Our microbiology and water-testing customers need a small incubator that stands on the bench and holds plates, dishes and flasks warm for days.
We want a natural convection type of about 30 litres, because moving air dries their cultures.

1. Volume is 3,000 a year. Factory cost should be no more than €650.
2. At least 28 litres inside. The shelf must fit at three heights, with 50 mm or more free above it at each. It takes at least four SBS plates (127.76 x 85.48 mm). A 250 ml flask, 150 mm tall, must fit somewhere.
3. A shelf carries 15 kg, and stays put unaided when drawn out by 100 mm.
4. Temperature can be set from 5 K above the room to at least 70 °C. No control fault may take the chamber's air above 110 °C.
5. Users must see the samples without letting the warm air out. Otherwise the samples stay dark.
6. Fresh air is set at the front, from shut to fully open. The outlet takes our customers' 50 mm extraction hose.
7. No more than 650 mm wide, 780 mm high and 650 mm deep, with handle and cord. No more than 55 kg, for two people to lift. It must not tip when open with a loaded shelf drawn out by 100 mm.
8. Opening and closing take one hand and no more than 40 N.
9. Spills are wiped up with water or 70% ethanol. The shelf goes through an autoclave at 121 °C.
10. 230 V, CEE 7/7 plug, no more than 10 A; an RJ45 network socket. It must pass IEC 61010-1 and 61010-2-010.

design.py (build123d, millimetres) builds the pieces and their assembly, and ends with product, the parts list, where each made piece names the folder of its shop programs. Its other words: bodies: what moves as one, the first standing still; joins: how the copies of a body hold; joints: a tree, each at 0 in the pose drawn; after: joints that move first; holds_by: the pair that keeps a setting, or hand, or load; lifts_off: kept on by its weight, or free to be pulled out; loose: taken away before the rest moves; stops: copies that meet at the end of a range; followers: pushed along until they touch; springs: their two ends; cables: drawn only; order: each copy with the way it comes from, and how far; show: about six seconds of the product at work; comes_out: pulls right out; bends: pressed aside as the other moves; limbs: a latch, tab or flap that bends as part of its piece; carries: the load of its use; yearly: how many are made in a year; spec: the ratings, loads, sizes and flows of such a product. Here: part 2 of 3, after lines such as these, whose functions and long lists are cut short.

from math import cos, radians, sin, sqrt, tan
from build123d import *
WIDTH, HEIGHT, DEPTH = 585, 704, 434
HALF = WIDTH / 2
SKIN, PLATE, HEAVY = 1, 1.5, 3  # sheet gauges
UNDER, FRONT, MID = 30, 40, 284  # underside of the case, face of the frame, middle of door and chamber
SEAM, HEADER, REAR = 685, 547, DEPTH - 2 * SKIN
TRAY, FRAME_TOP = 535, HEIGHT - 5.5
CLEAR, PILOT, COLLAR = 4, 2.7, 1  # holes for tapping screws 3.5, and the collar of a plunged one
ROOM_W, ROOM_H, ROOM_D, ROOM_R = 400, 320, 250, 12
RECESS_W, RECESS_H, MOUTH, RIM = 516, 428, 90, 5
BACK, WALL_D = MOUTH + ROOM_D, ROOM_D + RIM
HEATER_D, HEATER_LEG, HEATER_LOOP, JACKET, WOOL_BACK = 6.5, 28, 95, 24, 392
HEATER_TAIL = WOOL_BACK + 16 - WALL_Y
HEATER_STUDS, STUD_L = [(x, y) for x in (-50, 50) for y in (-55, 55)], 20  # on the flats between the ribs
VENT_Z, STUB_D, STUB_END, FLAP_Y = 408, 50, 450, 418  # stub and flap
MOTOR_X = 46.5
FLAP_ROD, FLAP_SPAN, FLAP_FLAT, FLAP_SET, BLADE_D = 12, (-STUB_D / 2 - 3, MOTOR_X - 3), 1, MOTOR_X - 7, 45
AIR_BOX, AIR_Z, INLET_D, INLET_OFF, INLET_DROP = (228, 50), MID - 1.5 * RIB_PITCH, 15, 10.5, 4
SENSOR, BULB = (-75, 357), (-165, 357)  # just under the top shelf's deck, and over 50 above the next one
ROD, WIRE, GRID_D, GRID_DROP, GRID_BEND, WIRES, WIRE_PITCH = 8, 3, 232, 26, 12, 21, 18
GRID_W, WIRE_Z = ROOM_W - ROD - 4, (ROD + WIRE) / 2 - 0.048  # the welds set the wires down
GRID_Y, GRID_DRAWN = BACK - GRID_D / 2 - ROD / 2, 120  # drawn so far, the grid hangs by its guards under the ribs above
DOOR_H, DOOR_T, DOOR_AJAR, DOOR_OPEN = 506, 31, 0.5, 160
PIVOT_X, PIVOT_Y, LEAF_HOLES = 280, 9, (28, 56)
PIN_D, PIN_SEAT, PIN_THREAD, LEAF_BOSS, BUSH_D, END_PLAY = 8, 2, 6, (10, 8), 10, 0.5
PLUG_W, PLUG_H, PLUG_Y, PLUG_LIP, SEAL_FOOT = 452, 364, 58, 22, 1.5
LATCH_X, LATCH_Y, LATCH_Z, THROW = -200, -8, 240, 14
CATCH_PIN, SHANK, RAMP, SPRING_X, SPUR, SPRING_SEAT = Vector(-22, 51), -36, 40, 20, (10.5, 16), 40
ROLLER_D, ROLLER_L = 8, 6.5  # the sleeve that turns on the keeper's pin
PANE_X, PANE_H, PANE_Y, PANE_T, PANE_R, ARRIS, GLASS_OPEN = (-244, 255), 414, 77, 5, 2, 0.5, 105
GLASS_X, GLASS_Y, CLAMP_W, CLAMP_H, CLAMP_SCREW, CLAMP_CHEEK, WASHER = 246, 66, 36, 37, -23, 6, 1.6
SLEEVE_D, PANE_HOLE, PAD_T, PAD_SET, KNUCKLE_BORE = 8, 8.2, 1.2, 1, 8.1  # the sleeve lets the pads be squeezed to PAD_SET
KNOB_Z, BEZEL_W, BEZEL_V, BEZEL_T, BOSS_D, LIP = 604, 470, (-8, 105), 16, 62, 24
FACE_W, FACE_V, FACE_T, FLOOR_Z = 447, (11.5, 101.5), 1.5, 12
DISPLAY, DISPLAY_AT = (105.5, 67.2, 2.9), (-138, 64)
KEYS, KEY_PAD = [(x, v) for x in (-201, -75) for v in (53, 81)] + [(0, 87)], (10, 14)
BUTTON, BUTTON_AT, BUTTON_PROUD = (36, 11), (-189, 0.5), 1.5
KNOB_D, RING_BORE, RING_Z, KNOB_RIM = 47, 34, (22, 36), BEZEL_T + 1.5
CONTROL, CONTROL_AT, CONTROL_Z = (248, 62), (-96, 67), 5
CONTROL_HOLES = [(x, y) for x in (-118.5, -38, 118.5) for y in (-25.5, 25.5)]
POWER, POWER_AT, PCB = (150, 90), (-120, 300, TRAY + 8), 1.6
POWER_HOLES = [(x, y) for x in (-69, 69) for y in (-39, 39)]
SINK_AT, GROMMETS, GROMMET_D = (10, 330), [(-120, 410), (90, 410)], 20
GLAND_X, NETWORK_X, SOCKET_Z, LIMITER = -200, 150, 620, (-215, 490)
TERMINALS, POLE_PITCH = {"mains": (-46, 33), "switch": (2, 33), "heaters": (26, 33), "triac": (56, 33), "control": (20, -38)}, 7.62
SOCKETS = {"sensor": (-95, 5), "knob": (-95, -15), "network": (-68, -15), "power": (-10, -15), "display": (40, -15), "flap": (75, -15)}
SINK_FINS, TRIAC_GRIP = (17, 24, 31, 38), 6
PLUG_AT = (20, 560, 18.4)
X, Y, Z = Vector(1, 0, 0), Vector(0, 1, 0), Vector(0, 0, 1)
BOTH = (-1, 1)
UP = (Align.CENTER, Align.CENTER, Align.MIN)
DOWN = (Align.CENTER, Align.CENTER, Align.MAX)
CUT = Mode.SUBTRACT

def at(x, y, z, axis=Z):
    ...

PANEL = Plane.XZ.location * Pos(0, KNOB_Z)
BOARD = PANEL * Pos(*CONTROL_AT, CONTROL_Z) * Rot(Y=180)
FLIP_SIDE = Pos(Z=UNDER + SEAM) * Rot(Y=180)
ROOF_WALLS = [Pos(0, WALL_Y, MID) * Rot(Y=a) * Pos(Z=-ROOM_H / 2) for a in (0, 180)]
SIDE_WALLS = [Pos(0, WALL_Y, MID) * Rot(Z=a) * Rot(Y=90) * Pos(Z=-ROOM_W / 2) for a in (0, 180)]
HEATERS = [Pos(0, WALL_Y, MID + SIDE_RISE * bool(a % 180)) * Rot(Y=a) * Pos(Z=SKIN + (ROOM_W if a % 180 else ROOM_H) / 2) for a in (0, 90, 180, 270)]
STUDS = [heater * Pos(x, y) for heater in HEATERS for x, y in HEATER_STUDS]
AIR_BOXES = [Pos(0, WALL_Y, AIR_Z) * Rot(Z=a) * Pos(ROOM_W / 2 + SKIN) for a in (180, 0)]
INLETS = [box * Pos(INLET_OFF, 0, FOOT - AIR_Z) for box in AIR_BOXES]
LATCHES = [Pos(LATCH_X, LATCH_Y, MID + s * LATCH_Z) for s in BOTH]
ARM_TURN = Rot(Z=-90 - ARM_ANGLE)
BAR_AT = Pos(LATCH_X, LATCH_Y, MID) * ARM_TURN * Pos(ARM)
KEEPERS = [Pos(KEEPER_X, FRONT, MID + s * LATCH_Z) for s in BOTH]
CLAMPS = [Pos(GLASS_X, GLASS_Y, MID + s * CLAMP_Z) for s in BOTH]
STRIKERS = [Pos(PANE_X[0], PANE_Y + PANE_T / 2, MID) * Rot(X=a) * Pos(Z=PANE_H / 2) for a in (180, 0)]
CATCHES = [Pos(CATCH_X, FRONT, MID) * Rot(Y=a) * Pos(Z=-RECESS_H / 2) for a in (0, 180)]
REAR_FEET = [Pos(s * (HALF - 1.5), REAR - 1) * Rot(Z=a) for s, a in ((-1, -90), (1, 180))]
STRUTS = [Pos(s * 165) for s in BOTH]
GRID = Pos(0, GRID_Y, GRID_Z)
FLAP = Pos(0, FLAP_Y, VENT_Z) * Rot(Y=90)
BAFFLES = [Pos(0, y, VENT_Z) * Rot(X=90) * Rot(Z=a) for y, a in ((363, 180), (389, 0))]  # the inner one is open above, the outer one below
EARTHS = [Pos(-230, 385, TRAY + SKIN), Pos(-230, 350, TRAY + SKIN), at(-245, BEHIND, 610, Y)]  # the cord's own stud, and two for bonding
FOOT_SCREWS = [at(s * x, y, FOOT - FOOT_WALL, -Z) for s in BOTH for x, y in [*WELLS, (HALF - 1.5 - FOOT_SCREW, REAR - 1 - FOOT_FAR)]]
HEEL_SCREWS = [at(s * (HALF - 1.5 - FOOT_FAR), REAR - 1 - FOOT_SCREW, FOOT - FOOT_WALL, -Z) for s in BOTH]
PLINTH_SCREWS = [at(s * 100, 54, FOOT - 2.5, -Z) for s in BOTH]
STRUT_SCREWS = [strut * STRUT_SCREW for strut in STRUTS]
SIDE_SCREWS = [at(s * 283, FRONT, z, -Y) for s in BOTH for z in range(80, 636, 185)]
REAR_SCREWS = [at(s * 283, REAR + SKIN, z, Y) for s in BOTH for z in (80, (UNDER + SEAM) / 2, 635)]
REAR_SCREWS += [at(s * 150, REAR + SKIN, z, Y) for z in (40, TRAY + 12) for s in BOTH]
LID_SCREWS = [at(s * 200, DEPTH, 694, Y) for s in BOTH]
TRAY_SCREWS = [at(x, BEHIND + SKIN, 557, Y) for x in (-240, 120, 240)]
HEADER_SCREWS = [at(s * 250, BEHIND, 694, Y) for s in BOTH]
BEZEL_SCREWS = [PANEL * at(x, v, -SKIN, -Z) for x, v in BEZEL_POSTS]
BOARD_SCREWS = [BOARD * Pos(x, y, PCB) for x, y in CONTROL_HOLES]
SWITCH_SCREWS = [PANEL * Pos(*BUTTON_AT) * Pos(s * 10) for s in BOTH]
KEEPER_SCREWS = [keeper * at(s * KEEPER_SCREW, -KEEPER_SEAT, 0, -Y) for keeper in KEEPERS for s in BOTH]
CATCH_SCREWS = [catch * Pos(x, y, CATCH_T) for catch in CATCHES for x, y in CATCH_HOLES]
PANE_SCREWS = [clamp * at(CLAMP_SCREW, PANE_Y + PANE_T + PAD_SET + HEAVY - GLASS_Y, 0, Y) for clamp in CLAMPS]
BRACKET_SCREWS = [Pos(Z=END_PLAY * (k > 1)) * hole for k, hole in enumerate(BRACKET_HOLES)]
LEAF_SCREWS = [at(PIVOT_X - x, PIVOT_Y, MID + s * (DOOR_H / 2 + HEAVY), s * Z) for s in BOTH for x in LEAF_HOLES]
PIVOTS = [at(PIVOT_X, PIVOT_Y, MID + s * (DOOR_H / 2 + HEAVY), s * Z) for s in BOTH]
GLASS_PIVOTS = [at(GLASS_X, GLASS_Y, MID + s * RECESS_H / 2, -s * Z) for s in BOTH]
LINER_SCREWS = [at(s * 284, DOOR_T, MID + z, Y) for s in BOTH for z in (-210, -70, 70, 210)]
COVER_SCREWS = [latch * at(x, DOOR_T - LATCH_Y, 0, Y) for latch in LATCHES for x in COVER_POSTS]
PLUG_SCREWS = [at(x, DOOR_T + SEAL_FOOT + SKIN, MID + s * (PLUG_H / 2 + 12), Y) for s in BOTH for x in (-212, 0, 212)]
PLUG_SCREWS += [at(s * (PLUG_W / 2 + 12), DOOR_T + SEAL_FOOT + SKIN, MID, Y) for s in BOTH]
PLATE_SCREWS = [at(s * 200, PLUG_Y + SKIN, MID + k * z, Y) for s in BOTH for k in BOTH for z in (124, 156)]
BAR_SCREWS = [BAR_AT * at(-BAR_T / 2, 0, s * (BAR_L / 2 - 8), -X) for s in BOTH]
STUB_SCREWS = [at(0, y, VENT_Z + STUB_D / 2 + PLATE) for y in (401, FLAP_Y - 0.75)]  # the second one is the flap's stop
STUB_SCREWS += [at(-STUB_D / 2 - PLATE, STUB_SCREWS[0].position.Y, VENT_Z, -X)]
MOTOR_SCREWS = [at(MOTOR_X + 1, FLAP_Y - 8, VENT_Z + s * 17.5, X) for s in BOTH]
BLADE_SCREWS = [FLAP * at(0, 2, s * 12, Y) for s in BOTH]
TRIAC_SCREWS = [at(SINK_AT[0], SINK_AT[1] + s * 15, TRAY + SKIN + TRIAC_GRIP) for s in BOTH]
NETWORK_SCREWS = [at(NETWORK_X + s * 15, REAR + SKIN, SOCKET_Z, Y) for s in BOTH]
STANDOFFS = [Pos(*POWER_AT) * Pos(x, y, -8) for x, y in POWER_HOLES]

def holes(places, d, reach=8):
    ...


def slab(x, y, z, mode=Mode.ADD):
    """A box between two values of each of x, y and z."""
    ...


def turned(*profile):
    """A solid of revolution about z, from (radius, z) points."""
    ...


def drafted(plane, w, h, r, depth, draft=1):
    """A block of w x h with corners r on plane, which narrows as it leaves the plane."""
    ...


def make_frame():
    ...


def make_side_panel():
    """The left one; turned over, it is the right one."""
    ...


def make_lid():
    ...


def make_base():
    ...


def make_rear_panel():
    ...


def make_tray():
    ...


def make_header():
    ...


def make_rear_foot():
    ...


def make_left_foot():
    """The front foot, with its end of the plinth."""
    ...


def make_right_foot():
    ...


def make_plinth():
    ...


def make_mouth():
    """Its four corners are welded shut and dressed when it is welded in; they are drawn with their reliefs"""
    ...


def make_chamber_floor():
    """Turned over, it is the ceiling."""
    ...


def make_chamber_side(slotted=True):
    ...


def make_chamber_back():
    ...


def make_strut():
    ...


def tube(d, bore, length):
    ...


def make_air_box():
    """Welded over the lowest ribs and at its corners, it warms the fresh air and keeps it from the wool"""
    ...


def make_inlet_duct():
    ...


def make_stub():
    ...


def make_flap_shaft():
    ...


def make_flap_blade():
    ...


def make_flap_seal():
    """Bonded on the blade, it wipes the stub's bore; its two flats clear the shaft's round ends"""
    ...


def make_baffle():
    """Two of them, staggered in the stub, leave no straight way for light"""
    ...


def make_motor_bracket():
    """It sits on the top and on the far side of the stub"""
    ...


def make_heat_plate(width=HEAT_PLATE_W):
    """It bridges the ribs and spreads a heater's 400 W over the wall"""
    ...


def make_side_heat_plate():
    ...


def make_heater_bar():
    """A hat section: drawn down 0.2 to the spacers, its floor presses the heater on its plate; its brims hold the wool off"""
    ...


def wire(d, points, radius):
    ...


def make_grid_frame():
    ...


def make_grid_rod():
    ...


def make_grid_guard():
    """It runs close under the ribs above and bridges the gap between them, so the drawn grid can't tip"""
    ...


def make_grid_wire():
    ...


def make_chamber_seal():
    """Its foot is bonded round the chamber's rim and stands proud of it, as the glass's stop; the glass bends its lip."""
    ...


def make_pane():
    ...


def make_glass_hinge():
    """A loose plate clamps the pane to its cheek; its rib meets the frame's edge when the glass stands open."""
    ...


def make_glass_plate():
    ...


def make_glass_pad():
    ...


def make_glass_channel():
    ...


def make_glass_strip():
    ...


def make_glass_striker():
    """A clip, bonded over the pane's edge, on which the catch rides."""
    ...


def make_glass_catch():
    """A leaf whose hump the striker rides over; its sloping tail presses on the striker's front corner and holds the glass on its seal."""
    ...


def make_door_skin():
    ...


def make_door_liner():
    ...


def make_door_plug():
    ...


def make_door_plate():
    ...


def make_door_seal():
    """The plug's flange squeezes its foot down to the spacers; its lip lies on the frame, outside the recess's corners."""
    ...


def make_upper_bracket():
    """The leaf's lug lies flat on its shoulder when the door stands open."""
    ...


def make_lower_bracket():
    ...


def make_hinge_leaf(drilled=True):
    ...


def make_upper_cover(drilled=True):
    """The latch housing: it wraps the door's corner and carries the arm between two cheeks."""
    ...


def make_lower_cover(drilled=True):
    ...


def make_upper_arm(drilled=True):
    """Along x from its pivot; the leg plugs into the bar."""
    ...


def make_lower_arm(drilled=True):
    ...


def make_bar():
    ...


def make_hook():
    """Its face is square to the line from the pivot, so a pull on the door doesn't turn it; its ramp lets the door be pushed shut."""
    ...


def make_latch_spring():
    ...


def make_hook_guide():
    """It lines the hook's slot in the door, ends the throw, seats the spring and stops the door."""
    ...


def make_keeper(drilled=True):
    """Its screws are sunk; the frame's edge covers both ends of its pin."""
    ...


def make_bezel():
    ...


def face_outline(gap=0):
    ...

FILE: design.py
def make_face():
    """One unbroken window over the display and the keys."""
    with BuildPart() as face:
        extrude(face_outline(), FACE_T)
    return face.part


def make_knob():
    (step, front), r, rim = RING_Z, RING_BORE / 2 - 0.05, KNOB_RIM
    with BuildPart() as knob:
        add(turned((0, front - 0.5), (r - 0.15, front - 0.5), (r, step), (22, step), (22.2, rim), (19.8, rim), (19.7, step - 2.3), (r - 2.4, step - 2.3), (r - 2.6, front - 3), (5.2, front - 3), (5, front - 11), (0, front - 11)))
        with BuildSketch(Plane.XY.offset(front - 11)):  # a 6 mm knurled encoder shaft bottoms here
            Circle(3)
        extrude(amount=8, taper=0.6, mode=CUT)
    return knob.part


def make_knob_ring():
    r, bore, long = KNOB_D / 2, RING_BORE / 2, RING_Z[1] - RING_Z[0]
    return turned((bore + 0.5, 0), (r - 0.5, 0), (r, 0.5), (r, long - 1.5), (r - 1.5, long), (bore + 1, long), (bore, long - 1), (bore, 0.5))


def make_power_button():
    with BuildPart() as button:
        add(drafted(Plane.XY.offset(9), BUTTON[0] - 1, BUTTON[1] - 1, 1.2, BEZEL_T - 9))
        add(drafted(Plane.XY.offset(9), BUTTON[0] - 4.2, BUTTON[1] - 4.2, 0.5, 5.2), mode=CUT)
        add(drafted(Plane((0, 0, 14.2), X, -Z), 6, 7.8, 0, 5.2))
        with BuildSketch(Plane.XY.offset(9)):  # four crush ribs grip the switch's 3.3 mm plunger
            Rectangle(3.4, 3.4)
            with PolarLocations(2.15, 4):
                Circle(0.6, mode=CUT)
        extrude(amount=5, mode=CUT)
    return button.part


def board(size, places, d):
    with BuildPart() as bare:
        with BuildSketch():
            RectangleRounded(*size, 2)
            with Locations(*places):
                Circle(d / 2, mode=CUT)
        extrude(amount=PCB)
    return bare.part


def make_control_board():
    return board(CONTROL, CONTROL_HOLES, 3.7)


def make_power_board():
    return board(POWER, POWER_HOLES, 3.2)


def make_heat_sink():
    with BuildPart() as sink:
        with BuildSketch(Plane.XZ) as cut:
            Rectangle(78, 4, align=UP[1:])
            with Locations(*[(s * x, 0) for s in BOTH for x in SINK_FINS]):
                Rectangle(2, 19, align=UP[1:])
            fillet(cut.vertices().filter_by_position(Axis.Y, 1, 20), 0.8)
        extrude(amount=45, both=True)
        holes([(0, s * 15) for s in BOTH], CLEAR)
    return sink.part


# ---- Bought parts


def screw(d, length, head, high, point=0.5):
    return turned((0, -length), (d / 2 - min(point, 0.4 * d), -length), (d / 2, point - length), (d / 2, 0), (head / 2, 0), (head / 2, high / 2), (head / 3, high), (0, high))


def nut(d, flats, high):
    with BuildPart() as piece:
        with BuildSketch():
            RegularPolygon(flats / 2, 6, major_radius=False)
            Circle(d / 2, mode=CUT)
        extrude(amount=high)
    return piece.part


def stepped(bore, *steps):
    """A round part from (diameter, from z, to z) steps."""
    return turned((bore / 2, steps[0][1]), *[(d / 2, z) for d, *ends in steps for z in ends], (bore / 2, steps[-1][2]))


EARTH_TAB = Pos(-3 * HEATER_LEG, HEATER_TAIL - 8, HEAVY + HEATER_D + 0.6)


def make_heater():
    x, y, z = HEATER_LEG, HEATER_LOOP, HEAVY + HEATER_D / 2
    with BuildPart() as heater:
        add(wire(HEATER_D, [(-3 * x, HEATER_TAIL, z), (-3 * x, -y, z), (-x, -y, z), (-x, y, z), (x, y, z), (x, -y, z), (3 * x, -y, z), (3 * x, HEATER_TAIL, z)], 25))
        with Locations(EARTH_TAB):
            Box(6.3, 14, 0.8, align=(Align.CENTER, Align.MAX, Align.MAX))
    return heater.part


HEATER_ENDS = [[(heater * Pos(s * 3 * HEATER_LEG, HEATER_TAIL, HEAVY + HEATER_D / 2)).position for s in BOTH] for heater in HEATERS]
WOOL_X, WOOL_Z = ROOM_W / 2 + SKIN + JACKET, ROOM_H / 2 + SKIN + JACKET
WOOL_LOW, WOOL_HIGH = UNDER + SKIN + COLLAR, TRAY - COLLAR


def grommet(t):
    return stepped(15, (GROMMET_D + 1.5, -2, 0), (GROMMET_D, 0, t), (GROMMET_D + 4, t, t + 2))


def wool(x, y, z, *passages):  # soft slabs, drawn as they sit
    with BuildPart() as piece:
        slab(x, y, z)
        for place, d in passages:
            holes([place], d, 100)
    return piece.part


def make_rear_wool():
    ways = [(0, VENT_Z, STUB_D), (*SENSOR, 16), (*BULB, 16), *[(end.X, end.Z, HEATER_D + 4) for ends in HEATER_ENDS for end in ends]]
    ways += [(strut.position.X, UNDER, 64) for strut in STRUTS]  # over the struts' feet
    return wool((2 - HALF, HALF - 2), (BACK + SKIN + PLATE, WOOL_BACK), (WOOL_LOW, WOOL_HIGH), *[(at(x, BACK, z, Y), d) for x, z, d in ways])


def make_flap_motor():
    with BuildPart() as motor:
        with BuildSketch(), Locations((0, -8)):
            SlotCenterToCenter(35, 7)
            with GridLocations(35, 0, 2, 1):
                Circle(2.1, mode=CUT)
        extrude(amount=1)
        with Locations((0, -8)):
            Cylinder(14, 19, align=UP)
        Cylinder(4.5, PLATE, align=DOWN)
    return motor.part


def make_motor_shaft():
    with BuildPart() as shaft:
        add(stepped(0, (5, -10, -PLATE)))
        for s in BOTH:
            slab((-3, 3), (1.5 * s, 3 * s), (-10, -4), CUT)
    return shaft.part


def make_encoder():
    with BuildPart() as encoder:
        Box(12, 13, 6.5, align=DOWN)
        add(stepped(6.1, (7, 0, 6)))
    return encoder.part


def make_encoder_shaft():
    return stepped(0, (6, 0.5, RING_Z[1] - FLOOR_Z - 4))


def make_mains_switch():
    with BuildPart() as switch:
        slab((-14, 14), (-5, 5), (-2, 0))
        slab((-7, 7), (-8, 8), (-32, -2))
        slab((-3, 3), (-3, 3), (-12, -1), CUT)
        slab((-1.75, 1.75), (-1.75, 1.75), (-1, 0), CUT)
        holes([(s * 10, 0) for s in BOTH], 3)
    return switch.part


def make_switch_plunger():
    with BuildPart() as plunger:
        slab((-2.9, 2.9), (-2.9, 2.9), (-9, -1))
        slab((-1.65, 1.65), (-1.65, 1.65), (-1, 15 + BUTTON_PROUD))
    return plunger.part


def make_limiter():
    with BuildPart() as limiter:
        Box(44, 36, 30, align=DOWN)
        add(stepped(0, (10, 0, 9), (5, 9, 13)))
    return limiter.part


def make_network_port():
    with BuildPart() as port:
        Box(38, 20, 30, align=DOWN)
        Box(16, 14, SKIN, align=UP)
        slab((-5.95, 5.95), (-3.5, 3.5), (-14, SKIN), CUT)  # RJ45, IEC 60603-7
        holes([(s * 15, 0) for s in BOTH], PILOT, 10)
    return port.part


def make_triac():
    with BuildPart() as triac:
        with BuildSketch():
            SlotCenterToCenter(30, 9, rotation=90)
            with GridLocations(0, 30, 1, 2):
                Circle(2.1, mode=CUT)
        extrude(amount=2)
        Cylinder(10.5, 12, align=UP)
        with Locations((0, 0, 12)), GridLocations(6, 0, 3, 1):
            Box(0.8, 6.3, 9, align=UP)
    return triac.part


def make_plug():
    with BuildPart() as plug:
        add(turned((0, -25), (6, -25), (8, -5), (18.4, 5), (18.4, 35), (0, 35)))
        with GridLocations(19, 0, 2, 1):  # CEE 7/7
            add(stepped(0, (4.8, 35, 54)))
    return plug.part


def make_plate():
    with BuildPart() as plate:  # SBS plate, 96 wells
        add(drafted(Plane.XY, 127.76, 85.48, 3, 2.41, 0))
        add(drafted(Plane.XY, 123.5, 81.5, 2, 14.35, 0))
        add(drafted(Plane.XY, 121, 79, 1, 1.5, 0), mode=CUT)
        with Locations((0, 0, 3.5)), GridLocations(9, 9, 12, 8):
            Cylinder(3.3, 11, align=UP, mode=CUT)
    return plate.part


if __name__ == "__main__":
    tapper, long_tapper = screw(3.5, 9.5, 6.6, 2.9, 2.8), screw(3.5, 13, 6.6, 2.9, 2.8)
    pan_screw, button_screw, pane_screw = screw(3, 6, 5.6, 2.4), screw(4, 8, 7.6, 2.2), screw(4, 16, 7.6, 2.2)
    clinch, m5_clinch, m4_nut = stepped(4, (5.4, -0.9, 0), (7.9, 0, 2)), stepped(5, (6.4, -0.9, 0), (8.7, 0, 2)), nut(4, 7, 3.2)
    m6_clinch, flange_nut = stepped(6, (8.7, -0.9, 0), (11, 0, 4)), nut(4, 7, 4.6) + tube(10, 4, 1)
    floor, side_wall, side_panel, heater, heater_bar = make_chamber_floor(), make_chamber_side(), make_side_panel(), make_heater(), make_heater_bar()
    grid_wire, grid_rod, rear_foot, hinge, pad, catch = make_grid_wire(), make_grid_rod(), make_rear_foot(), make_glass_hinge(), make_glass_pad(), make_glass_catch()
    leaf, hook, guide, keeper = make_hinge_leaf(), make_hook(), make_hook_guide(), make_keeper()
    side_wool = wool((WOOL_X, HALF - SKIN), (MOUTH + 2, BACK + SKIN + PLATE), (WOOL_LOW, WOOL_HIGH))
    assembly = Compound(children=[
        Location() * make_frame(),  # Frame-1
        *[place * side_panel for place in (Location(), FLIP_SIDE)],  # Side panel
        Location() * make_lid(),  # Lid-1
        Location() * make_base(),  # Base-1
        Location() * make_rear_panel(),  # Rear panel-1
        Location() * make_tray(),  # Tray-1
        Location() * make_header(),  # Header-1
        Location() * make_left_foot(),  # Left foot-1
        Location() * make_right_foot(),  # Right foot-1
        *[place * rear_foot for place in REAR_FEET],  # Rear foot
        Location() * make_plinth(),  # Plinth-1
        *[place * tapper for place in FOOT_SCREWS + HEEL_SCREWS + PLINTH_SCREWS],  # Foot screw
        *[place * tapper for place in STRUT_SCREWS],  # Strut screw
        *[place * tapper for place in SIDE_SCREWS],  # Side screw
        *[place * tapper for place in REAR_SCREWS],  # Rear screw
        *[place * tapper for place in LID_SCREWS],  # Top screw
        *[place * tapper for place in TRAY_SCREWS + HEADER_SCREWS],  # Header screw
        Location() * make_mouth(),  # Mouth-1
        *[place * floor for place in ROOF_WALLS],  # Chamber floor
        *[place * side_wall for place in SIDE_WALLS],  # Chamber side
        Pos(0, BACK + SKIN, MID) * Rot(X=90) * make_chamber_back(),  # Chamber back-1
        *[place * make_strut() for place in STRUTS],  # Strut
        *[place * make_air_box() for place in AIR_BOXES],  # Air box
        *[place * Pos(Z=-INLET_DROP) * make_inlet_duct() for place in INLETS],  # Inlet duct
        *[place * grommet(PLATE) for place in INLETS],  # Duct grommet
        Pos(0, MOUTH, MID) * Rot(X=90) * make_chamber_seal(),  # Chamber seal-1
        *[place * heater for place in HEATERS],  # Heater
        *[place * make_heat_plate() for place in HEATERS[::2]],  # Heat plate
        *[place * make_side_heat_plate() for place in HEATERS[1::2]],  # Side heat plate
        *[place * heater_bar for place in HEATERS],  # Heater bar
        *[place * stepped(0, (5.5, 0, 1), (4, 1, STUD_L)) for place in STUDS],  # Heater stud
        *[place * Pos(Z=HEAVY) * tube(10, 4.3, HEATER_D - 0.2) for place in STUDS],  # Heater spacer
        *[place * Pos(Z=HEAVY + HEATER_D + PLATE) * flange_nut for place in STUDS],  # Heater nut
        at(BULB[0], BACK, BULB[1], Y) * stepped(0, (6, -60, -8), (10, -8, SKIN), (15, SKIN, 7)),  # Limiter bulb-1
        at(BULB[0], BACK, BULB[1], -Y) * Rot(Z=30) * nut(10, 16, 5),  # Bulb nut-1
        at(SENSOR[0], BACK, SENSOR[1], Y) * stepped(0, (4, -45, -7), (8, -7, SKIN), (14, SKIN, 6), (6, 6, 56)),  # Sensor-1
        at(SENSOR[0], BACK, SENSOR[1], -Y) * nut(8, 13, 4),  # Sensor nut-1
        Location() * wool((1 - WOOL_X, WOOL_X - 1), (MOUTH + 2, BACK + SKIN), (UNDER, MID - WOOL_Z), *[(inlet, GROMMET_D + 4) for inlet in INLETS]),  # Floor wool-1
        Location() * wool((1 - WOOL_X, WOOL_X - 1), (MOUTH + 2, BACK + SKIN + PLATE), (MID + WOOL_Z, WOOL_HIGH)),  # Top wool-1
        *[Pos(x) * side_wool for x in (SKIN - HALF - WOOL_X, 0)],  # Side wool
        Location() * make_rear_wool(),  # Rear wool-1
        Location() * make_stub(),  # Exhaust stub-1
        *[place * make_baffle() for place in BAFFLES],  # Baffle
        FLAP * make_flap_shaft(),  # Flap shaft-1
        Pos(0, FLAP_Y + 2, VENT_Z) * Rot(X=90) * make_flap_blade(),  # Flap blade-1
        Pos(0, FLAP_Y + 2 + SKIN, VENT_Z) * Rot(X=90) * make_flap_seal(),  # Flap seal-1
        *[place * pan_screw for place in BLADE_SCREWS],  # Blade screw, thread lock
        FLAP * at(0, 6.5, FLAP_SET, Y) * stepped(0, (3, -5, 0)),  # Flap set screw, thread lock-1
        Location() * make_motor_bracket(),  # Motor bracket-1
        *[place * tapper for place in STUB_SCREWS],  # Stub screw
        FLAP * Pos(Z=MOTOR_X) * make_flap_motor(),  # Flap motor-1
        FLAP * Pos(Z=MOTOR_X) * make_motor_shaft(),  # Flap motor shaft-1
        *[place * tapper for place in MOTOR_SCREWS],  # Motor screw
        GRID * make_grid_frame(),  # Grid frame-1
        *[GRID * Pos(Y=s * GRID_D / 6) * grid_rod for s in BOTH],  # Grid rod
        *[GRID * Pos(s * GRID_W / 2) * make_grid_guard() for s in BOTH],  # Grid guard
        *[GRID * at((k - WIRES // 2) * WIRE_PITCH, -GRID_D / 2 - 2, WIRE_Z, Y) * grid_wire for k in range(WIRES)],  # Grid wire
        GRID * Pos(0, -30, WIRE_Z + WIRE / 2) * make_plate(),  # Microplate-1
        Pos(0, PANE_Y + PANE_T, MID) * Rot(X=90) * make_pane(),  # Glass pane-1
        Pos(PANE_X[0], PANE_Y, MID) * make_glass_channel(),  # Glass channel-1
        Pos(PANE_X[0], PANE_Y, MID) * make_glass_strip(),  # Glass strip-1
        *[place * hinge for place in CLAMPS],  # Glass hinge
        *[place * Pos(CLAMP_SCREW, y - GLASS_Y) * Rot(X=90) * pad for place in CLAMPS for y in (PANE_Y - PAD_SET + PAD_T, PANE_Y + PANE_T + PAD_SET)],  # Glass pad
        *[place * Pos(Z=-HEAVY) * Rot(X=180) * tube(SLEEVE_D, 4.2, PANE_T + 2 * PAD_SET) for place in PANE_SCREWS],  # Pane sleeve
        *[place * Pos(Z=-HEAVY) * make_glass_plate() for place in PANE_SCREWS],  # Glass plate
        *[place * pane_screw for place in PANE_SCREWS],  # Pane screw, thread lock
        *[place * Pos(Z=WASHER) * stepped(0, (6, -11, 0), (8, 0, 40), (13, 40, 45.5)) for place in GLASS_PIVOTS],  # Pivot screw
        *[place * Pos(Z=-SKIN) * Rot(X=180) * m6_clinch for place in GLASS_PIVOTS],  # Pivot nut
        *[place * tube(12, 6.4, WASHER) for place in GLASS_PIVOTS],  # Shoulder washer
        GLASS_PIVOTS[0] * Pos(Z=WASHER) * tube(16, 8.4, WASHER),  # Pivot washer-1
        *[place * make_glass_striker() for place in STRIKERS],  # Glass striker
        *[place * catch for place in CATCHES],  # Glass catch
        *[place * tapper for place in CATCH_SCREWS],  # Catch screw
        Location() * make_door_skin(),  # Door skin-1
        Location() * make_door_liner(),  # Door liner-1
        Location() * make_door_plug(),  # Door plug-1
        Location() * make_door_plate(),  # Door plate-1
        Location() * make_door_seal(),  # Door seal-1
        *[place * Pos(Z=-SKIN - SEAL_FOOT) * tube(8, 4.3, SEAL_FOOT) for place in PLUG_SCREWS],  # Seal spacer
        Location() * wool((-275, 275), (SKIN, DOOR_T - SKIN - COLLAR), (MID - 226, MID + 226)),  # Door wool-1
        Location() * wool((2 - PLUG_W / 2, PLUG_W / 2 - 2), (DOOR_T, PLUG_Y - SKIN - COLLAR), (MID + 2 - PLUG_H / 2, MID + PLUG_H / 2 - 2)),  # Plug wool-1
        *[place * tapper for place in LINER_SCREWS],  # Liner screw
        *[place * tapper for place in PLUG_SCREWS + PLATE_SCREWS],  # Door screw
        Location() * make_lower_bracket(),  # Lower bracket-1
        Pos(Z=END_PLAY) * make_upper_bracket(),  # Upper bracket-1
        *[place * button_screw for place in BRACKET_SCREWS],  # Bracket screw
        *[place * Pos(Z=-HEAVY - PLATE) * Rot(X=180) * clinch for place in BRACKET_SCREWS],  # Bracket nut
        *[Pos(PIVOT_X, PIVOT_Y, MID) * Rot(X=a) * Pos(Z=DOOR_H / 2) * leaf for a in (180, 0)],  # Hinge leaf
        *[place * screw(5, 8, 9.5, 2.75) for place in LEAF_SCREWS],  # Leaf screw
        *[place * Pos(Z=-HEAVY - SKIN) * Rot(X=180) * m5_clinch for place in LEAF_SCREWS],  # Leaf nut
        *[place * Pos(Z=END_PLAY * k) * stepped(PIN_D + 0.04, (15, 0, 1), (BUSH_D + 0.05, 1, 4)) for k, place in enumerate(PIVOTS)],  # Hinge bush
        *[place * Pos(Z=-PIN_SEAT) * stepped(0, (PIN_THREAD, -8, 0), (PIN_D - 0.03, 0, 7), (12, 7, 8.5)) for place in PIVOTS],  # Hinge pin
        LATCHES[0] * make_lower_cover(),  # Lower latch cover-1
        LATCHES[1] * make_upper_cover(),  # Upper latch cover-1
        LATCHES[0] * ARM_TURN * make_lower_arm(),  # Lower arm-1
        LATCHES[1] * ARM_TURN * make_upper_arm(),  # Upper arm-1
        BAR_AT * make_bar(),  # Handle bar-1
        *[place * screw(2.9, 9.5, 5.5, 2.4, 2.3) for place in BAR_SCREWS],  # Bar screw
        *[place * hook for place in LATCHES],  # Hook
        *[place * Pos(Z=-15) * stepped(0, (5, 0, 30)) for place in LATCHES],  # Arm pin
        *[place * at(SPRING_X, SPUR[1], 0, Y) * make_latch_spring() for place in LATCHES],  # Latch spring
        *[place * guide for place in LATCHES],  # Hook guide
        *[place * long_tapper for place in COVER_SCREWS],  # Cover screw
        *[place * keeper for place in KEEPERS],  # Keeper

        *[place * Pos(CATCH_PIN.X, CATCH_PIN.Y, -7) * stepped(0, (5, 0, 14)) for place in LATCHES],  # Keeper pin
        *[place * Pos(CATCH_PIN.X, CATCH_PIN.Y, -ROLLER_L / 2) * tube(ROLLER_D, 5.1, ROLLER_L) for place in LATCHES],  # Keeper sleeve
        *[place * tapper for place in KEEPER_SCREWS],  # Keeper screw
        PANEL * make_bezel(),  # Bezel-1
        PANEL * Pos(Z=BEZEL_T - FACE_T) * make_face(),  # Face-1
        PANEL * Pos(*DISPLAY_AT, FLOOR_Z) * Box(*DISPLAY, align=DOWN),  # Display-1
        PANEL * Pos(DISPLAY_AT[0], DISPLAY_AT[1] + 8, CONTROL_Z) * Box(80, 20, 6, align=UP),  # Display pad-1
        Pos(0, LIP / 2, HEIGHT) * Box(BEZEL_W - 6, 20, 4, align=UP),  # Bezel tape-1
        Pos(0, FRONT + 1, FRAME_TOP) * Box(WIDTH - 1, 2, 4, align=UP),  # Lid tape-1
        BOARD * make_control_board(),  # Control board-1
        *[PANEL * Pos(x, v, CONTROL_Z) * Box(*KEY_PAD, FLOOR_Z - CONTROL_Z, align=UP) for x, v in KEYS],  # Key electrode
        *[place * tapper for place in BOARD_SCREWS],  # Board screw
        *[place * tapper for place in BEZEL_SCREWS],  # Bezel screw
        PANEL * Pos(Z=FLOOR_Z + 1) * make_encoder(),  # Encoder-1
        PANEL * Pos(Z=FLOOR_Z + 1) * make_encoder_shaft(),  # Encoder shaft-1
        PANEL * Pos(Z=BEZEL_T) * nut(7, 10, 2),  # Encoder nut-1
        PANEL * make_knob(),  # Knob-1
        PANEL * Pos(Z=RING_Z[0]) * make_knob_ring(),  # Knob ring-1
        PANEL * Pos(*BUTTON_AT, BUTTON_PROUD) * make_power_button(),  # Power button-1
        PANEL * Pos(*BUTTON_AT, -SKIN) * make_mains_switch(),  # Mains switch-1
        PANEL * Pos(*BUTTON_AT, -SKIN) * make_switch_plunger(),  # Switch plunger-1
        *[place * pan_screw for place in SWITCH_SCREWS],  # Switch screw
        Pos(*POWER_AT) * make_power_board(),  # Power board-1
        *[place * tube(4.2, 3, 8) for place in STANDOFFS],  # Standoff
        *[place * Pos(Z=8 + PCB) * pan_screw for place in STANDOFFS],  # Standoff screw
        Pos(*SINK_AT, TRAY + SKIN) * make_heat_sink(),  # Heat sink-1
        Pos(*SINK_AT, TRAY + SKIN + 4) * make_triac(),  # Triac-1
        *[place * long_tapper for place in TRIAC_SCREWS],  # Triac screw
        *[place * Pos(Z=-t) * stepped(0, (4, 0, 12)) for place, t in zip(EARTHS, (SKIN, SKIN, PLATE))],  # Earth stud
        *[place * tube(9, 4.3, 0.8) for place in EARTHS],  # Earth lug
        *[place * Pos(Z=0.8) * tube(8, 4.3, 0.5) for place in EARTHS],  # Earth washer
        *[place * Pos(Z=1.3) * m4_nut for place in EARTHS],  # Earth nut
        *[Pos(x, y, TRAY) * grommet(SKIN) for x, y in GROMMETS],  # Grommet
        Pos(LIMITER[0], REAR, LIMITER[1]) * Rot(X=-90) * make_limiter(),  # Limiter-1
        at(LIMITER[0], REAR + SKIN, LIMITER[1], Y) * nut(10, 16, 5),  # Limiter nut-1
        Pos(NETWORK_X, REAR, SOCKET_Z) * Rot(X=-90) * make_network_port(),  # Network port-1
        *[place * tapper for place in NETWORK_SCREWS],  # Network screw
        at(GLAND_X, REAR + SKIN, SOCKET_Z, Y) * stepped(8, (16, -8, 0), (21, 0, 19), (17, 19, 25)),  # Cord gland-1
        at(GLAND_X, REAR, SOCKET_Z, -Y) * nut(16, 22, 5),  # Gland nut-1
        at(*PLUG_AT, X) * make_plug(),  # Mains plug-1
    ])


def copies(name, count):
    return [f"{name}-{k + 1}" for k in range(count)]


def put(way, travel, *names):
    return {"put": list(names), "from": way, "travel": travel}


def each(name, places, travel=16, way=1, first=1):
    """Each copy goes in along its own axis."""
    ways = {}
    for k, place in enumerate(places):
        ways.setdefault(tuple(round(way * v, 4) for v in place.z_axis.direction), []).append(f"{name}-{k + first}")
    return [put(axis, travel, *names) for axis, names in ways.items()]


def group(name, first, steps, way, travel):
    return [{"group": name, "steps": [{"put": [first]}, *steps]}, put(way, travel, "@" + name)]


def cable(d, colour, *points):
    points = [Vector(p) for p in points]
    ways = [(points[min(k + 1, len(points) - 1)] - points[max(k - 1, 0)]).normalized() for k in range(len(points))]
    return {"d": d, "finish": colour + " rubber", "through": [["cabinet", p, way] for p, way in zip(points, ways)]}


def terminal(name, pole=0):
    """A wire's end on the power board, and the point that it comes from."""
    x, y = TERMINALS[name]
    entry, way = {"mains": (Y * 4 + Z * 4, Y), "control": (Z * 6, Z)}.get(name, (Z * 14, Z))
    end = Vector(POWER_AT) + (x - POLE_PITCH * pole, y, PCB) + entry
    return end, end + way * 30


def socket(name, offset=0):
    end = (BOARD * Pos(*SOCKETS[name], PCB)).position + X * offset
    return end, end + Y * 60


def up_through(grommet, dx, dy=0):
    return [Vector(GROMMETS[grommet][0] + dx, GROMMETS[grommet][1] + dy, TRAY + z) for z in (-20, 0, 20)]


def link(colour, start, end, rise):
    """A wire between two heaters' ends, behind the wool."""
    return cable(2.8, colour, start, start + (end - start) * 0.1 + Y * rise, end + (start - end) * 0.1 + Y * rise, end)


def pole(place, x, y, z):
    """A wire's way to a terminal of a bought part."""
    return (place * Pos(x, y, z - 25)).position, (place * Pos(x, y, z)).position


def lug(k, turn=0):
    """A wire's way to an earth stud."""
    return [(EARTHS[k] * Rot(Z=turn) * Pos(x, 0, z)).position for x, z in ((14, 25), (4.4, 0.4))]


def tab(k):
    """A wire's way to a heater's earth tab."""
    return [(HEATERS[k] * EARTH_TAB * offset).position for offset in (Pos(-8, 3, 8), Pos())]


def cut_out(k, z):
    """A wire's way to one of the cut-out's two poles."""
    return [Vector(LIMITER[0] + x, REAR - 22 + 12 * k, LIMITER[1] + z) for x in (50, 22)]


CORD_END, CORES = Vector(GLAND_X, REAR - 22, SOCKET_Z), ("brown", "blue")
SWITCH_AT, TRIAC_AT = PANEL * Pos(*BUTTON_AT, -SKIN), Pos(*SINK_AT, TRAY + SKIN + 4) * Rot(X=180)
CABLES = [
    cable(8, "black", Vector(PLUG_AT) - X * 25, Vector(PLUG_AT) - X * 70, (GLAND_X, 520, 90), (GLAND_X, 510, 540), (GLAND_X, 475, SOCKET_Z), (GLAND_X, REAR, SOCKET_Z), CORD_END),
    cable(2.8, "brown", CORD_END, *terminal("mains")[::-1]),
    cable(2.8, "blue", CORD_END, *terminal("mains", 1)[::-1]),
    cable(2.8, "green", CORD_END, *lug(0)),
    cable(2.8, "green", *lug(1, -90)[::-1], (-240, 200, 580), *lug(2, 180)),
    cable(2.8, "green", *lug(1)[::-1], (-150, 395, 575), *up_through(0, 0, -4)[::-1], *tab(0)),
    *[cable(2.8, "green", *tab(-k)[::-1], *tab(-k - 1)) for k in range(3)],
    *[cable(2.8, CORES[k in (1, 2)], *terminal("switch", k), (-175 - 5 * k, 120, 605), *pole(SWITCH_AT, 4 - 8 * (k > 1), 4 - 8 * (k in (1, 2)), -32)) for k in range(4)],
    *[cable(2.8, "brown", *terminal("triac", k), *pole(TRIAC_AT, 6 * k - 6, 0, -21)) for k in (0, 1, 2)],
    *[cable(2.8, colour, *terminal("heaters", k), *up_through(0, 6 * k - 3, 2)[::-1], *cut_out(k, 10)) for k, colour in enumerate(CORES)],
    *[cable(2.8, colour, *cut_out(k, -10)[::-1], HEATER_ENDS[0][k] + (-15, 14, 20), HEATER_ENDS[0][k]) for k, colour in enumerate(CORES)],
    *[link(CORES[k % 2], HEATER_ENDS[k - 1][1], HEATER_ENDS[k][0], 10) for k in range(4)],
    *[link(colour, HEATER_ENDS[1][1 - k], HEATER_ENDS[3][1 - k], 12 + 6 * k) for k, colour in enumerate(CORES)],
    cable(1.5, "grey", *[(BULB[0], y, BULB[1]) for y in (BACK + 7, WOOL_BACK - 5)], (BULB[0] - 15, 402, BULB[1] + 13), (BULB[0] - 15, 402, 425), *[(LIMITER[0], REAR - 15, LIMITER[1] - z) for z in (35, 18)]),
    cable(4, "white", (SENSOR[0], BACK + 56, SENSOR[1]), (SENSOR[0], 412, SENSOR[1] + 10), (SENSOR[0], 412, 424), (0, 415, 480), *up_through(1, 0), (60, 150, 640), *socket("sensor")[::-1]),
    *[cable(1, "grey", (MOTOR_X + 19, FLAP_Y - 8, VENT_Z + k), (110 + k / 2, 400, 430), *up_through(1, 4, k / 2), (70 + k, 150, 620), *socket("flap", k)[::-1]) for k in (-4, -2, 0, 2, 4)],
    cable(4, "grey", *terminal("control"), *socket("power")[::-1]),
    cable(4, "grey", (NETWORK_X, REAR - 30, SOCKET_Z), (NETWORK_X, 350, SOCKET_Z), *socket("network")[::-1]),
    *[cable(1, "grey", (k, -6.5, KNOB_Z), (k, 10, KNOB_Z), (k, 24, KNOB_Z + 25), socket("knob", k)[0] + Y * 18, socket("knob", k)[0]) for k in (-3, -1, 1, 3)],
    cable(1, "orange", (DISPLAY_AT[0], DISPLAY[2] - FLOOR_Z, KNOB_Z + 33), (DISPLAY_AT[0], -4, KNOB_Z + 33.5), (DISPLAY_AT[0], 3, KNOB_Z + 38), socket("display")[0] + Y * 10, socket("display")[0]),
]

STEEL, ZINC, ALU, NYLON, PANEL_PLASTIC = "stainless steel 304", "galvanised steel DX51D", "aluminium 6063-T6", "PA6-GF30", "PC-ABS V0"
BRIGHT, BLACK = "stainless steel", "#202022 plastic"
MADE = {
    (STEEL, BRIGHT): ["Frame", "Side panel", "Lid", "Header", "Mouth", "Chamber floor", "Chamber side", "Chamber back", "Strut", "Air box", "Inlet duct", "Exhaust stub", "Flap blade", "Motor bracket", "Heater bar", "Grid frame",
                      "Grid rod", "Grid guard", "Grid wire", "Glass plate", "Glass striker", "Door skin", "Door liner", "Door plug", "Door plate", "Lower bracket", "Upper bracket", "Hinge leaf", "Hook"],
    ("stainless steel 303", BRIGHT): ["Flap shaft"],
    ("stainless spring steel 301", BRIGHT): ["Glass catch"],
    ("spring steel", "steel"): ["Latch spring"],
    (ZINC, "zinc steel"): ["Base", "Rear panel", "Tray"],
    (ALU, "aluminium"): ["Handle bar", "Glass strip", "Glass hinge", "Heat sink", "Knob ring"],
    ("aluminium 1050-H14", "aluminium"): ["Heat plate", "Side heat plate"],
    (NYLON, BLACK): ["Lower latch cover", "Upper latch cover", "Lower arm", "Upper arm", "Hook guide", "Keeper"],
    ("ABS", BLACK): ["Left foot", "Right foot", "Rear foot", "Plinth"],
    (PANEL_PLASTIC, BLACK): ["Bezel", "Knob", "Power button"],
    ("PC", "clear"): ["Face"],
    ("silicone", "black rubber"): ["Chamber seal", "Door seal", "Glass pad", "Flap seal", "Baffle"],
    ("rubber EPDM", "black rubber"): ["Glass channel"],
    ("soda-lime glass", "clear"): ["Glass pane"],
    ("FR4", "green plastic"): ["Control board", "Power board"],
}
STANDARD = {
    "TAPPING 3.5x9.5": [f"{name} screw" for name in "Foot Strut Side Rear Top Header Stub Motor Catch Liner Door Keeper Board Bezel Network".split()],
    "TAPPING 2.9x9.5": ["Bar screw"], "TAPPING 3.5x13": ["Cover screw", "Triac screw"], "ISO7045 M3x6": ["Blade screw, thread lock", "Switch screw", "Standoff screw"], "ISO7380 M4x8": ["Bracket screw"], "ISO7380 M4x16": ["Pane screw, thread lock"],
    "ISO7380 M5x8": ["Leaf screw"], "ISO4026 M3x5": ["Flap set screw, thread lock"], "ISO4032 M4": ["Earth nut"], "ISO4035 M8": ["Sensor nut"], "ISO4035 M10x1": ["Limiter nut", "Bulb nut"],
    "CLINCH M4": ["Bracket nut"], "CLINCH M5": ["Leaf nut"], "CLINCH M6": ["Pivot nut"], "STANDOFF M3x8": ["Standoff"], "STUD M4x12": ["Earth stud"], "NYLON M8": ["Pivot washer"],
    "ISO7089 M6": ["Shoulder washer"], "ISO2338 5x30": ["Arm pin"], "ISO2338 5x14": ["Keeper pin"], "GLAND M16": ["Cord gland"],
}


def unit(name, material, finish, grams, **more):
    return {"bought": name, "material": material, "finish": finish, "grams": grams, **more}


def thread(male, d, pitch, start, end, x=0):
    return {"male": male, "d": d, "pitch": pitch, "from": [x, 0, start], "to": [x, 0, end]}


ENCODER, SWITCH, MOTOR = "rotary encoder 5 V, 24 detents of 20 N mm, with snap dome push switch 5 N and knurled shaft 6x20", "two-pole latching push mains switch 250 V 10 A", "geared stepper motor 5 V 1 W, 1:64"
CUT_OUT = "two-pole capillary thermal cut-out 100 C, 250 V 16 A, hand reset, bulb with M10x1 gland"
UNITS = {
    "Heater": unit("tubular heater 230 V 400 W, 6.5 mm, with earth tab", STEEL, "steel", 170),
    "Heater stud": unit("weld stud M4x20, stainless", STEEL, BRIGHT, 2, threads=[thread(True, 4, 0.7, 1, STUD_L)]),
    "Heater spacer": unit("spacer 4.3x10x6.3, stainless", STEEL, BRIGHT, 3.2),
    "Heater nut": unit("DIN 6923 serrated flange nut M4, stainless", STEEL, BRIGHT, 1.5, threads=[thread(False, 4, 0.7, 0, 4.6)]),
    "Sensor": unit("Pt100 sensor, class A, four-wire, M8", STEEL, BRIGHT, 25, threads=[thread(True, 8, 1.25, -7, SKIN)]),
    "Limiter": unit(CUT_OUT, "steel", "zinc steel", 70, threads=[thread(True, 10, 1, 0, 9)]),
    "Limiter bulb": unit(CUT_OUT, STEEL, BRIGHT, 20, threads=[thread(True, 10, 1, -8, SKIN)]),
    **{f"{name} wool": unit(f"mineral wool board, foil-faced, {name.lower()} slab", "mineral wool", "#c9bb7c paint", grams) for name, grams in (("Floor", 770), ("Top", 740), ("Side", 840), ("Rear", 1440), ("Door", 720), ("Plug", 420))},
    "Flap motor": unit(MOTOR, "steel", "zinc steel", 32), "Flap motor shaft": unit(MOTOR, "brass", "brass", 1.4),
    "Microplate": unit("96-well SBS plate", "PS", "clear", 45, prop=True),
    "Pivot screw": unit("ISO 7379 shoulder screw 8x40 M6, stainless, with thread lock", STEEL, BRIGHT, 23, threads=[thread(True, 6, 1, -11, 0)]),
    "Pane sleeve": unit("nylon spacer 4.2x8x7", "PA6", "white plastic", 0.3),
    "Hinge pin": unit("extra-low-head shoulder screw 8x7 M6, stainless, with thread lock", STEEL, BRIGHT, 5.5, threads=[thread(True, PIN_THREAD, 1, -8, 0)]),
    "Hinge bush": unit("flanged plain bearing 8x10x4, PTFE-lined bronze", "phosphor bronze", "tin", 1.8),
    "Display": unit("4.3 inch colour TFT display, SPI, 5 V 0.8 W", "glass", "#55585c plastic", 55),
    **{name: unit(f"self-adhesive closed-cell EPDM foam {size}", "foam", "black foam", grams) for name, size, grams in (("Display pad", "80x20x6", 1.3), ("Bezel tape", "tape 20x4", 5), ("Lid tape", "tape 4x2", 0.7))},
    "Key electrode": unit("conductive foam pad 10x14x10", "foam", "grey foam", 0.3),
    "Encoder": unit(ENCODER, "zinc", "zinc steel", 5, threads=[thread(True, 7, 0.75, 0, 6)]), "Encoder shaft": unit(ENCODER, "aluminium", "aluminium", 2),
    "Encoder nut": unit("panel nut M7x0.75", "steel", "zinc steel", 1, threads=[thread(False, 7, 0.75, 0, 2)]),
    "Mains switch": unit(SWITCH, "PA6-GF30 V0", "black plastic", 14, threads=[thread(False, 3, 0.5, -2, 0, s * 10) for s in BOTH]), "Switch plunger": unit(SWITCH, "acetal (POM)", "white plastic", 1),
    "Triac": unit("triac 600 V 25 A, insulated RD91 case", "copper", "black plastic", 20),
    "Earth lug": unit("ring terminal M4", "copper", "brass", 0.35),
    "Earth washer": unit("DIN 6798 toothed lock washer M4", "spring steel", "zinc steel", 0.14),
    "Seal spacer": unit("spacer washer 4.3x8x1.5, stainless", STEEL, BRIGHT, 0.4),
    "Keeper sleeve": unit("spacer sleeve 5.1x8x6.5, stainless", STEEL, BRIGHT, 1.5),
    "Grommet": unit("rubber grommet for a 20 mm hole", "rubber", "black rubber", 2), "Duct grommet": unit("rubber grommet for a 20 mm hole in 1.5 sheet", "rubber", "black rubber", 2),
    "Network port": unit("serial Ethernet module with RJ45 socket, 5 V 0.7 W", "PBT-GF30", "black plastic", 20),
    "Gland nut": unit("gland lock nut M16x1.5", "PA6", "black plastic", 2, threads=[thread(False, 16, 1.5, 0, 5)]),
    "Mains plug": unit("CEE 7/7 mains plug 250 V 16 A", "PVC", "black plastic", 55),
}
PIECES = {name: {"folder": name.lower().replace(" ", "_"), "material": material, "finish": finish} for (material, finish), names in MADE.items() for name in names}
PIECES |= {name: {"bought": size} for size, names in STANDARD.items() for name in names} | UNITS
PIECES["Glass catch"]["flexible"] = True
for kind, grade in (("ISO", STEEL), ("TAPPING", "stainless steel 420")):  # tapping screws are of a hardened grade, to form their thread in 304
    for name in [name for size, names in STANDARD.items() if size.startswith(kind) for name in names]:
        PIECES[name] |= {"material": grade, "finish": BRIGHT}

LEVELS = [(1, "Lower", -Z), (2, "Upper", Z)]
GRID_RODS, GRID_GUARDS, GRID_WIRES = copies("Grid rod", 2), copies("Grid guard", 2), copies("Grid wire", WIRES)
ALONG_ARM = (ARM_TURN * Pos(1)).position
WALLS = [*copies("Chamber floor", 2), *copies("Chamber side", 2)]
HEATED = ["Chamber floor-2", "Chamber side-2", "Chamber floor-1", "Chamber side-1"]

BAR_GRIP, STRIP_GRIP, KNOB_GRIP = BAR_AT.position, (PANE_X[0] - 2, PANE_Y - 10, MID), (KNOB_D / 2, -sum(RING_Z) / 2, KNOB_Z)
GRID_GRIP, PLATE_GRIP = (GRID * Pos(WIRE_PITCH / 2 + 5 * WIRE_PITCH, -GRID_D / 2)).position, (GRID * Pos(0, -30 - 40.75, 14)).position
CATCHING, SEALING = [["Glass catch-1", "Glass striker-1"], ["Glass catch-2", "Glass striker-2"], ["Chamber seal-1", "Glass pane-1"]], ["Door seal-1", "Frame-1"]
HOOKING, CLICKING = [[f"Hook-{k}", f"Keeper sleeve-{k}"] for k in (1, 2)], ["Encoder-1", "Encoder shaft-1"]


def act(name, joint, grip, place, by, *curve):
    return {"act": name, "joint": joint, "from": curve[0][0], "to": curve[-1][0], "grip": grip, "at": place, "hold": "Frame-1", "by": by, "curve": curve, "source": "worked"}


# The seals' lips resist shutting and help opening: once unlatched, the outer door springs ajar
ACTS = [
    act("key press: switch on", "power", "Power button-1", (PANEL * Pos(*BUTTON_AT, BEZEL_T + BUTTON_PROUD)).position, ["spring and latch of the bought switch"], (0, 2), (2.2, 5.5), (2.5, 4), (3, 6)),
    act("knob detent: set a value", "knob.turn", "Knob ring-1", KNOB_GRIP, [CLICKING], (0, 3), (4, 20), (7.5, 3), (11, -14), (15, 3)),
    act("key press: confirm with the knob", "knob.slide", "Knob-1", (0, 0.5 - RING_Z[1], KNOB_Z), [CLICKING], (0, 1), (0.3, 5), (0.4, 2.5), (0.5, 5)),
    act("lid latch: swing the handle", "latch", "Handle bar-1", BAR_GRIP, [*copies("Latch spring", 2), *HOOKING], (0, 21), (6, 24), (THROW, 28)),
    act("swing the door open", "door", "Handle bar-1", BAR_GRIP, [["Hinge bush-1", "Hinge leaf-1"], SEALING], (DOOR_AJAR, 0.5), (DOOR_OPEN, 0.5)) | {"after": {"latch": THROW}},
    act("pull the glass open", "glass", "Glass strip-1", STRIP_GRIP, CATCHING[:2], (0, 3), (0.2, 8), (0.35, 2.5), (0.8, 3), (0.9, -0.5), (1.1, -1), (1.7, 0.2), (GLASS_OPEN, 0.2)),
    act("drawer: draw the grid", "grid", "Grid frame-1", GRID_GRIP, [["Grid frame-1", wall] for wall in WALLS[2:]], (0, 5), (2, 4), (GRID_DRAWN, 4)),
    act("lift the plate", "plate", "Microplate-1", PLATE_GRIP, [], (0, 0.45), (40, 0.45)),
    act("drawer: push the grid home", "grid", "Grid frame-1", GRID_GRIP, [["Grid frame-1", wall] for wall in WALLS[2:]], (GRID_DRAWN, 5), (GRID_DRAWN - 2, 4), (0, 4)),
    act("swing the glass to", "glass", "Glass strip-1", STRIP_GRIP, [["Glass hinge-1", "Pivot washer-1"]], (GLASS_OPEN, 0.2), (5, 0.2)),
    act("press the glass into its catches", "glass", "Glass strip-1", STRIP_GRIP, CATCHING, (5, 0.2), (1.7, 0.2), (1.1, 6.5), (0.9, 6.5), (0.8, 3), (0.35, 4), (0.2, -1), (0, 2)),
    act("door: push it shut", "door", "Handle bar-1", BAR_GRIP, [SEALING, *HOOKING, *copies("Latch spring", 2)], (DOOR_OPEN, 0.5), (1.9, 0.5), (1.7, 28), (0.9, 36), (0.5, 6), (0.2, 6), (0, -6)),
]

product = {
    "name": "Benchtop natural convection incubator, 32 L",
    "yearly": 3000,
    "pieces": PIECES,
    "bodies": {
        "cabinet": ["Frame-1"],
        "door": ["Door skin-1", "Door liner-1", "Door plug-1", "Door plate-1", "Door seal-1", "Door wool-1", "Plug wool-1", *copies("Liner screw", 8), *copies("Door screw", 16), *copies("Seal spacer", 8), *copies("Hinge leaf", 2), *copies("Leaf screw", 4),
                 *copies("Leaf nut", 4), *copies("Hinge pin", 2), "Lower latch cover-1", "Upper latch cover-1", *copies("Hook guide", 2), *copies("Cover screw", 4), *copies("Latch spring", 2)],
        "handle": ["Handle bar-1", "Lower arm-1", "Upper arm-1", *copies("Bar screw", 2), *copies("Hook", 2), *copies("Arm pin", 2)],
        "glass door": ["Glass pane-1", "Glass channel-1", "Glass strip-1", *copies("Glass hinge", 2), *copies("Glass pad", 4), *copies("Pane sleeve", 2), *copies("Glass plate", 2), *copies("Pane screw, thread lock", 2),
                       *copies("Glass striker", 2)],
        "grid": ["Grid frame-1", *GRID_RODS, *GRID_GUARDS, *GRID_WIRES],
        "microplate": ["Microplate-1"],
        "knob": ["Knob-1", "Knob ring-1", "Encoder shaft-1"],
        "button": ["Power button-1", "Switch plunger-1"],
        "flap": ["Flap shaft-1", "Flap blade-1", "Flap seal-1", *copies("Blade screw, thread lock", 2), "Flap set screw, thread lock-1", "Flap motor shaft-1"],
    },
    "joins": [
        # TIG seams
        ["Mouth-1", "Frame-1", "weld"], ["Exhaust stub-1", "Chamber back-1", "weld"],
        *[[wall, other, "weld"] for wall in WALLS for other in ("Mouth-1", "Chamber back-1")], *[[a, b, "weld"] for a in WALLS[:2] for b in WALLS[2:]],
        *[[f"Air box-{k}", f"{other}-{k}", "weld"] for k in (1, 2) for other in ("Chamber side", "Inlet duct")],
        # stud and resistance welds
        *[[name, "Chamber back-1", "weld"] for name in copies("Strut", 2)], *[[f"Heater stud-{k + 1}", HEATED[k // len(HEATER_STUDS)], "weld"] for k in range(len(STUDS))],
        *[[part, "Grid frame-1", "weld"] for part in GRID_RODS + GRID_GUARDS + GRID_WIRES], *[[part, rod, "weld"] for part in GRID_WIRES for rod in GRID_RODS],
        *[[name, host, "press"] for kind, count, host in (("Bracket nut", 4, "Frame-1"), ("Leaf nut", 4, "Door skin-1"), ("Pivot nut", 2, "Mouth-1"), ("Standoff", 4, "Tray-1"), ("Earth stud", 2, "Tray-1")) for name in copies(kind, count)],
        *[[f"{a}-{k}", b.format(k=k, level=level), "press"] for k, level, _ in LEVELS for a, b in (("Hinge bush", "{level} bracket-1"), ("Arm pin", "{level} arm-1"), ("Keeper pin", "Keeper-{k}"))],
        ["Earth stud-3", "Frame-1", "press"], ["Knob-1", "Encoder shaft-1", "press"], ["Power button-1", "Switch plunger-1", "press"],
        # bonded with tape or elastic adhesive
        ["Knob ring-1", "Knob-1", "glue"], ["Chamber seal-1", "Mouth-1", "glue"], ["Face-1", "Bezel-1", "glue"], ["Display-1", "Bezel-1", "glue"], ["Glass channel-1", "Glass pane-1", "glue"], ["Glass strip-1", "Glass channel-1", "glue"],
        *[[name, "Control board-1", "glue"] for name in [*copies("Key electrode", 5), "Display pad-1"]], *[[name, "Header-1", "glue"] for name in ("Bezel tape-1", "Lid tape-1")],
        *[[name, "Glass pane-1", "glue"] for name in copies("Glass striker", 2)],
        ["Flap seal-1", "Flap blade-1", "glue"], *[[name, "Exhaust stub-1", "glue"] for name in copies("Baffle", 2)],
    ],
    "joints": [
        {"name": "door", "type": "hinge", "on": "cabinet", "moves": "door", "at": [PIVOT_X, PIVOT_Y, MID], "axis": Z, "range": [0, DOOR_OPEN], "holds_by": ["Hook-2", "Keeper sleeve-2"]},
        {"name": "latch", "type": "hinge", "on": "door", "moves": "handle", "at": [LATCH_X, LATCH_Y, MID], "axis": Z, "range": [0, THROW]},
        {"name": "glass", "type": "hinge", "on": "cabinet", "moves": "glass door", "at": [GLASS_X, GLASS_Y, MID], "axis": Z, "range": [0, GLASS_OPEN], "after": {"latch": THROW, "door": DOOR_OPEN}, "holds_by": CATCHING[0]},
        {"name": "grid", "type": "slide", "on": "cabinet", "moves": "grid", "at": GRID.position, "axis": -Y, "range": [0, 230], "after": {"latch": THROW, "door": DOOR_OPEN, "glass": GLASS_OPEN}, "comes_out": True, "lifts_off": True},
        {"name": "plate", "type": "slide", "on": "grid", "moves": "microplate", "at": GRID.position, "axis": Z, "range": [0, 40], "loose": True},
        {"name": "knob", "type": "turn-slide", "on": "cabinet", "moves": "knob", "at": [0, -BEZEL_T, KNOB_Z], "axis": Y, "range": {"slide": [0, 0.5]}, "holds_by": CLICKING},
        {"name": "power", "type": "slide", "on": "cabinet", "moves": "button", "at": SWITCH_AT.position, "axis": Y, "range": [0, 3], "holds_by": ["Mains switch-1", "Switch plunger-1"]},
        {"name": "flap", "type": "hinge", "on": "cabinet", "moves": "flap", "at": FLAP.position, "axis": -X, "range": [0, 90], "holds_by": ["Flap motor-1", "Flap motor shaft-1"]},
    ],
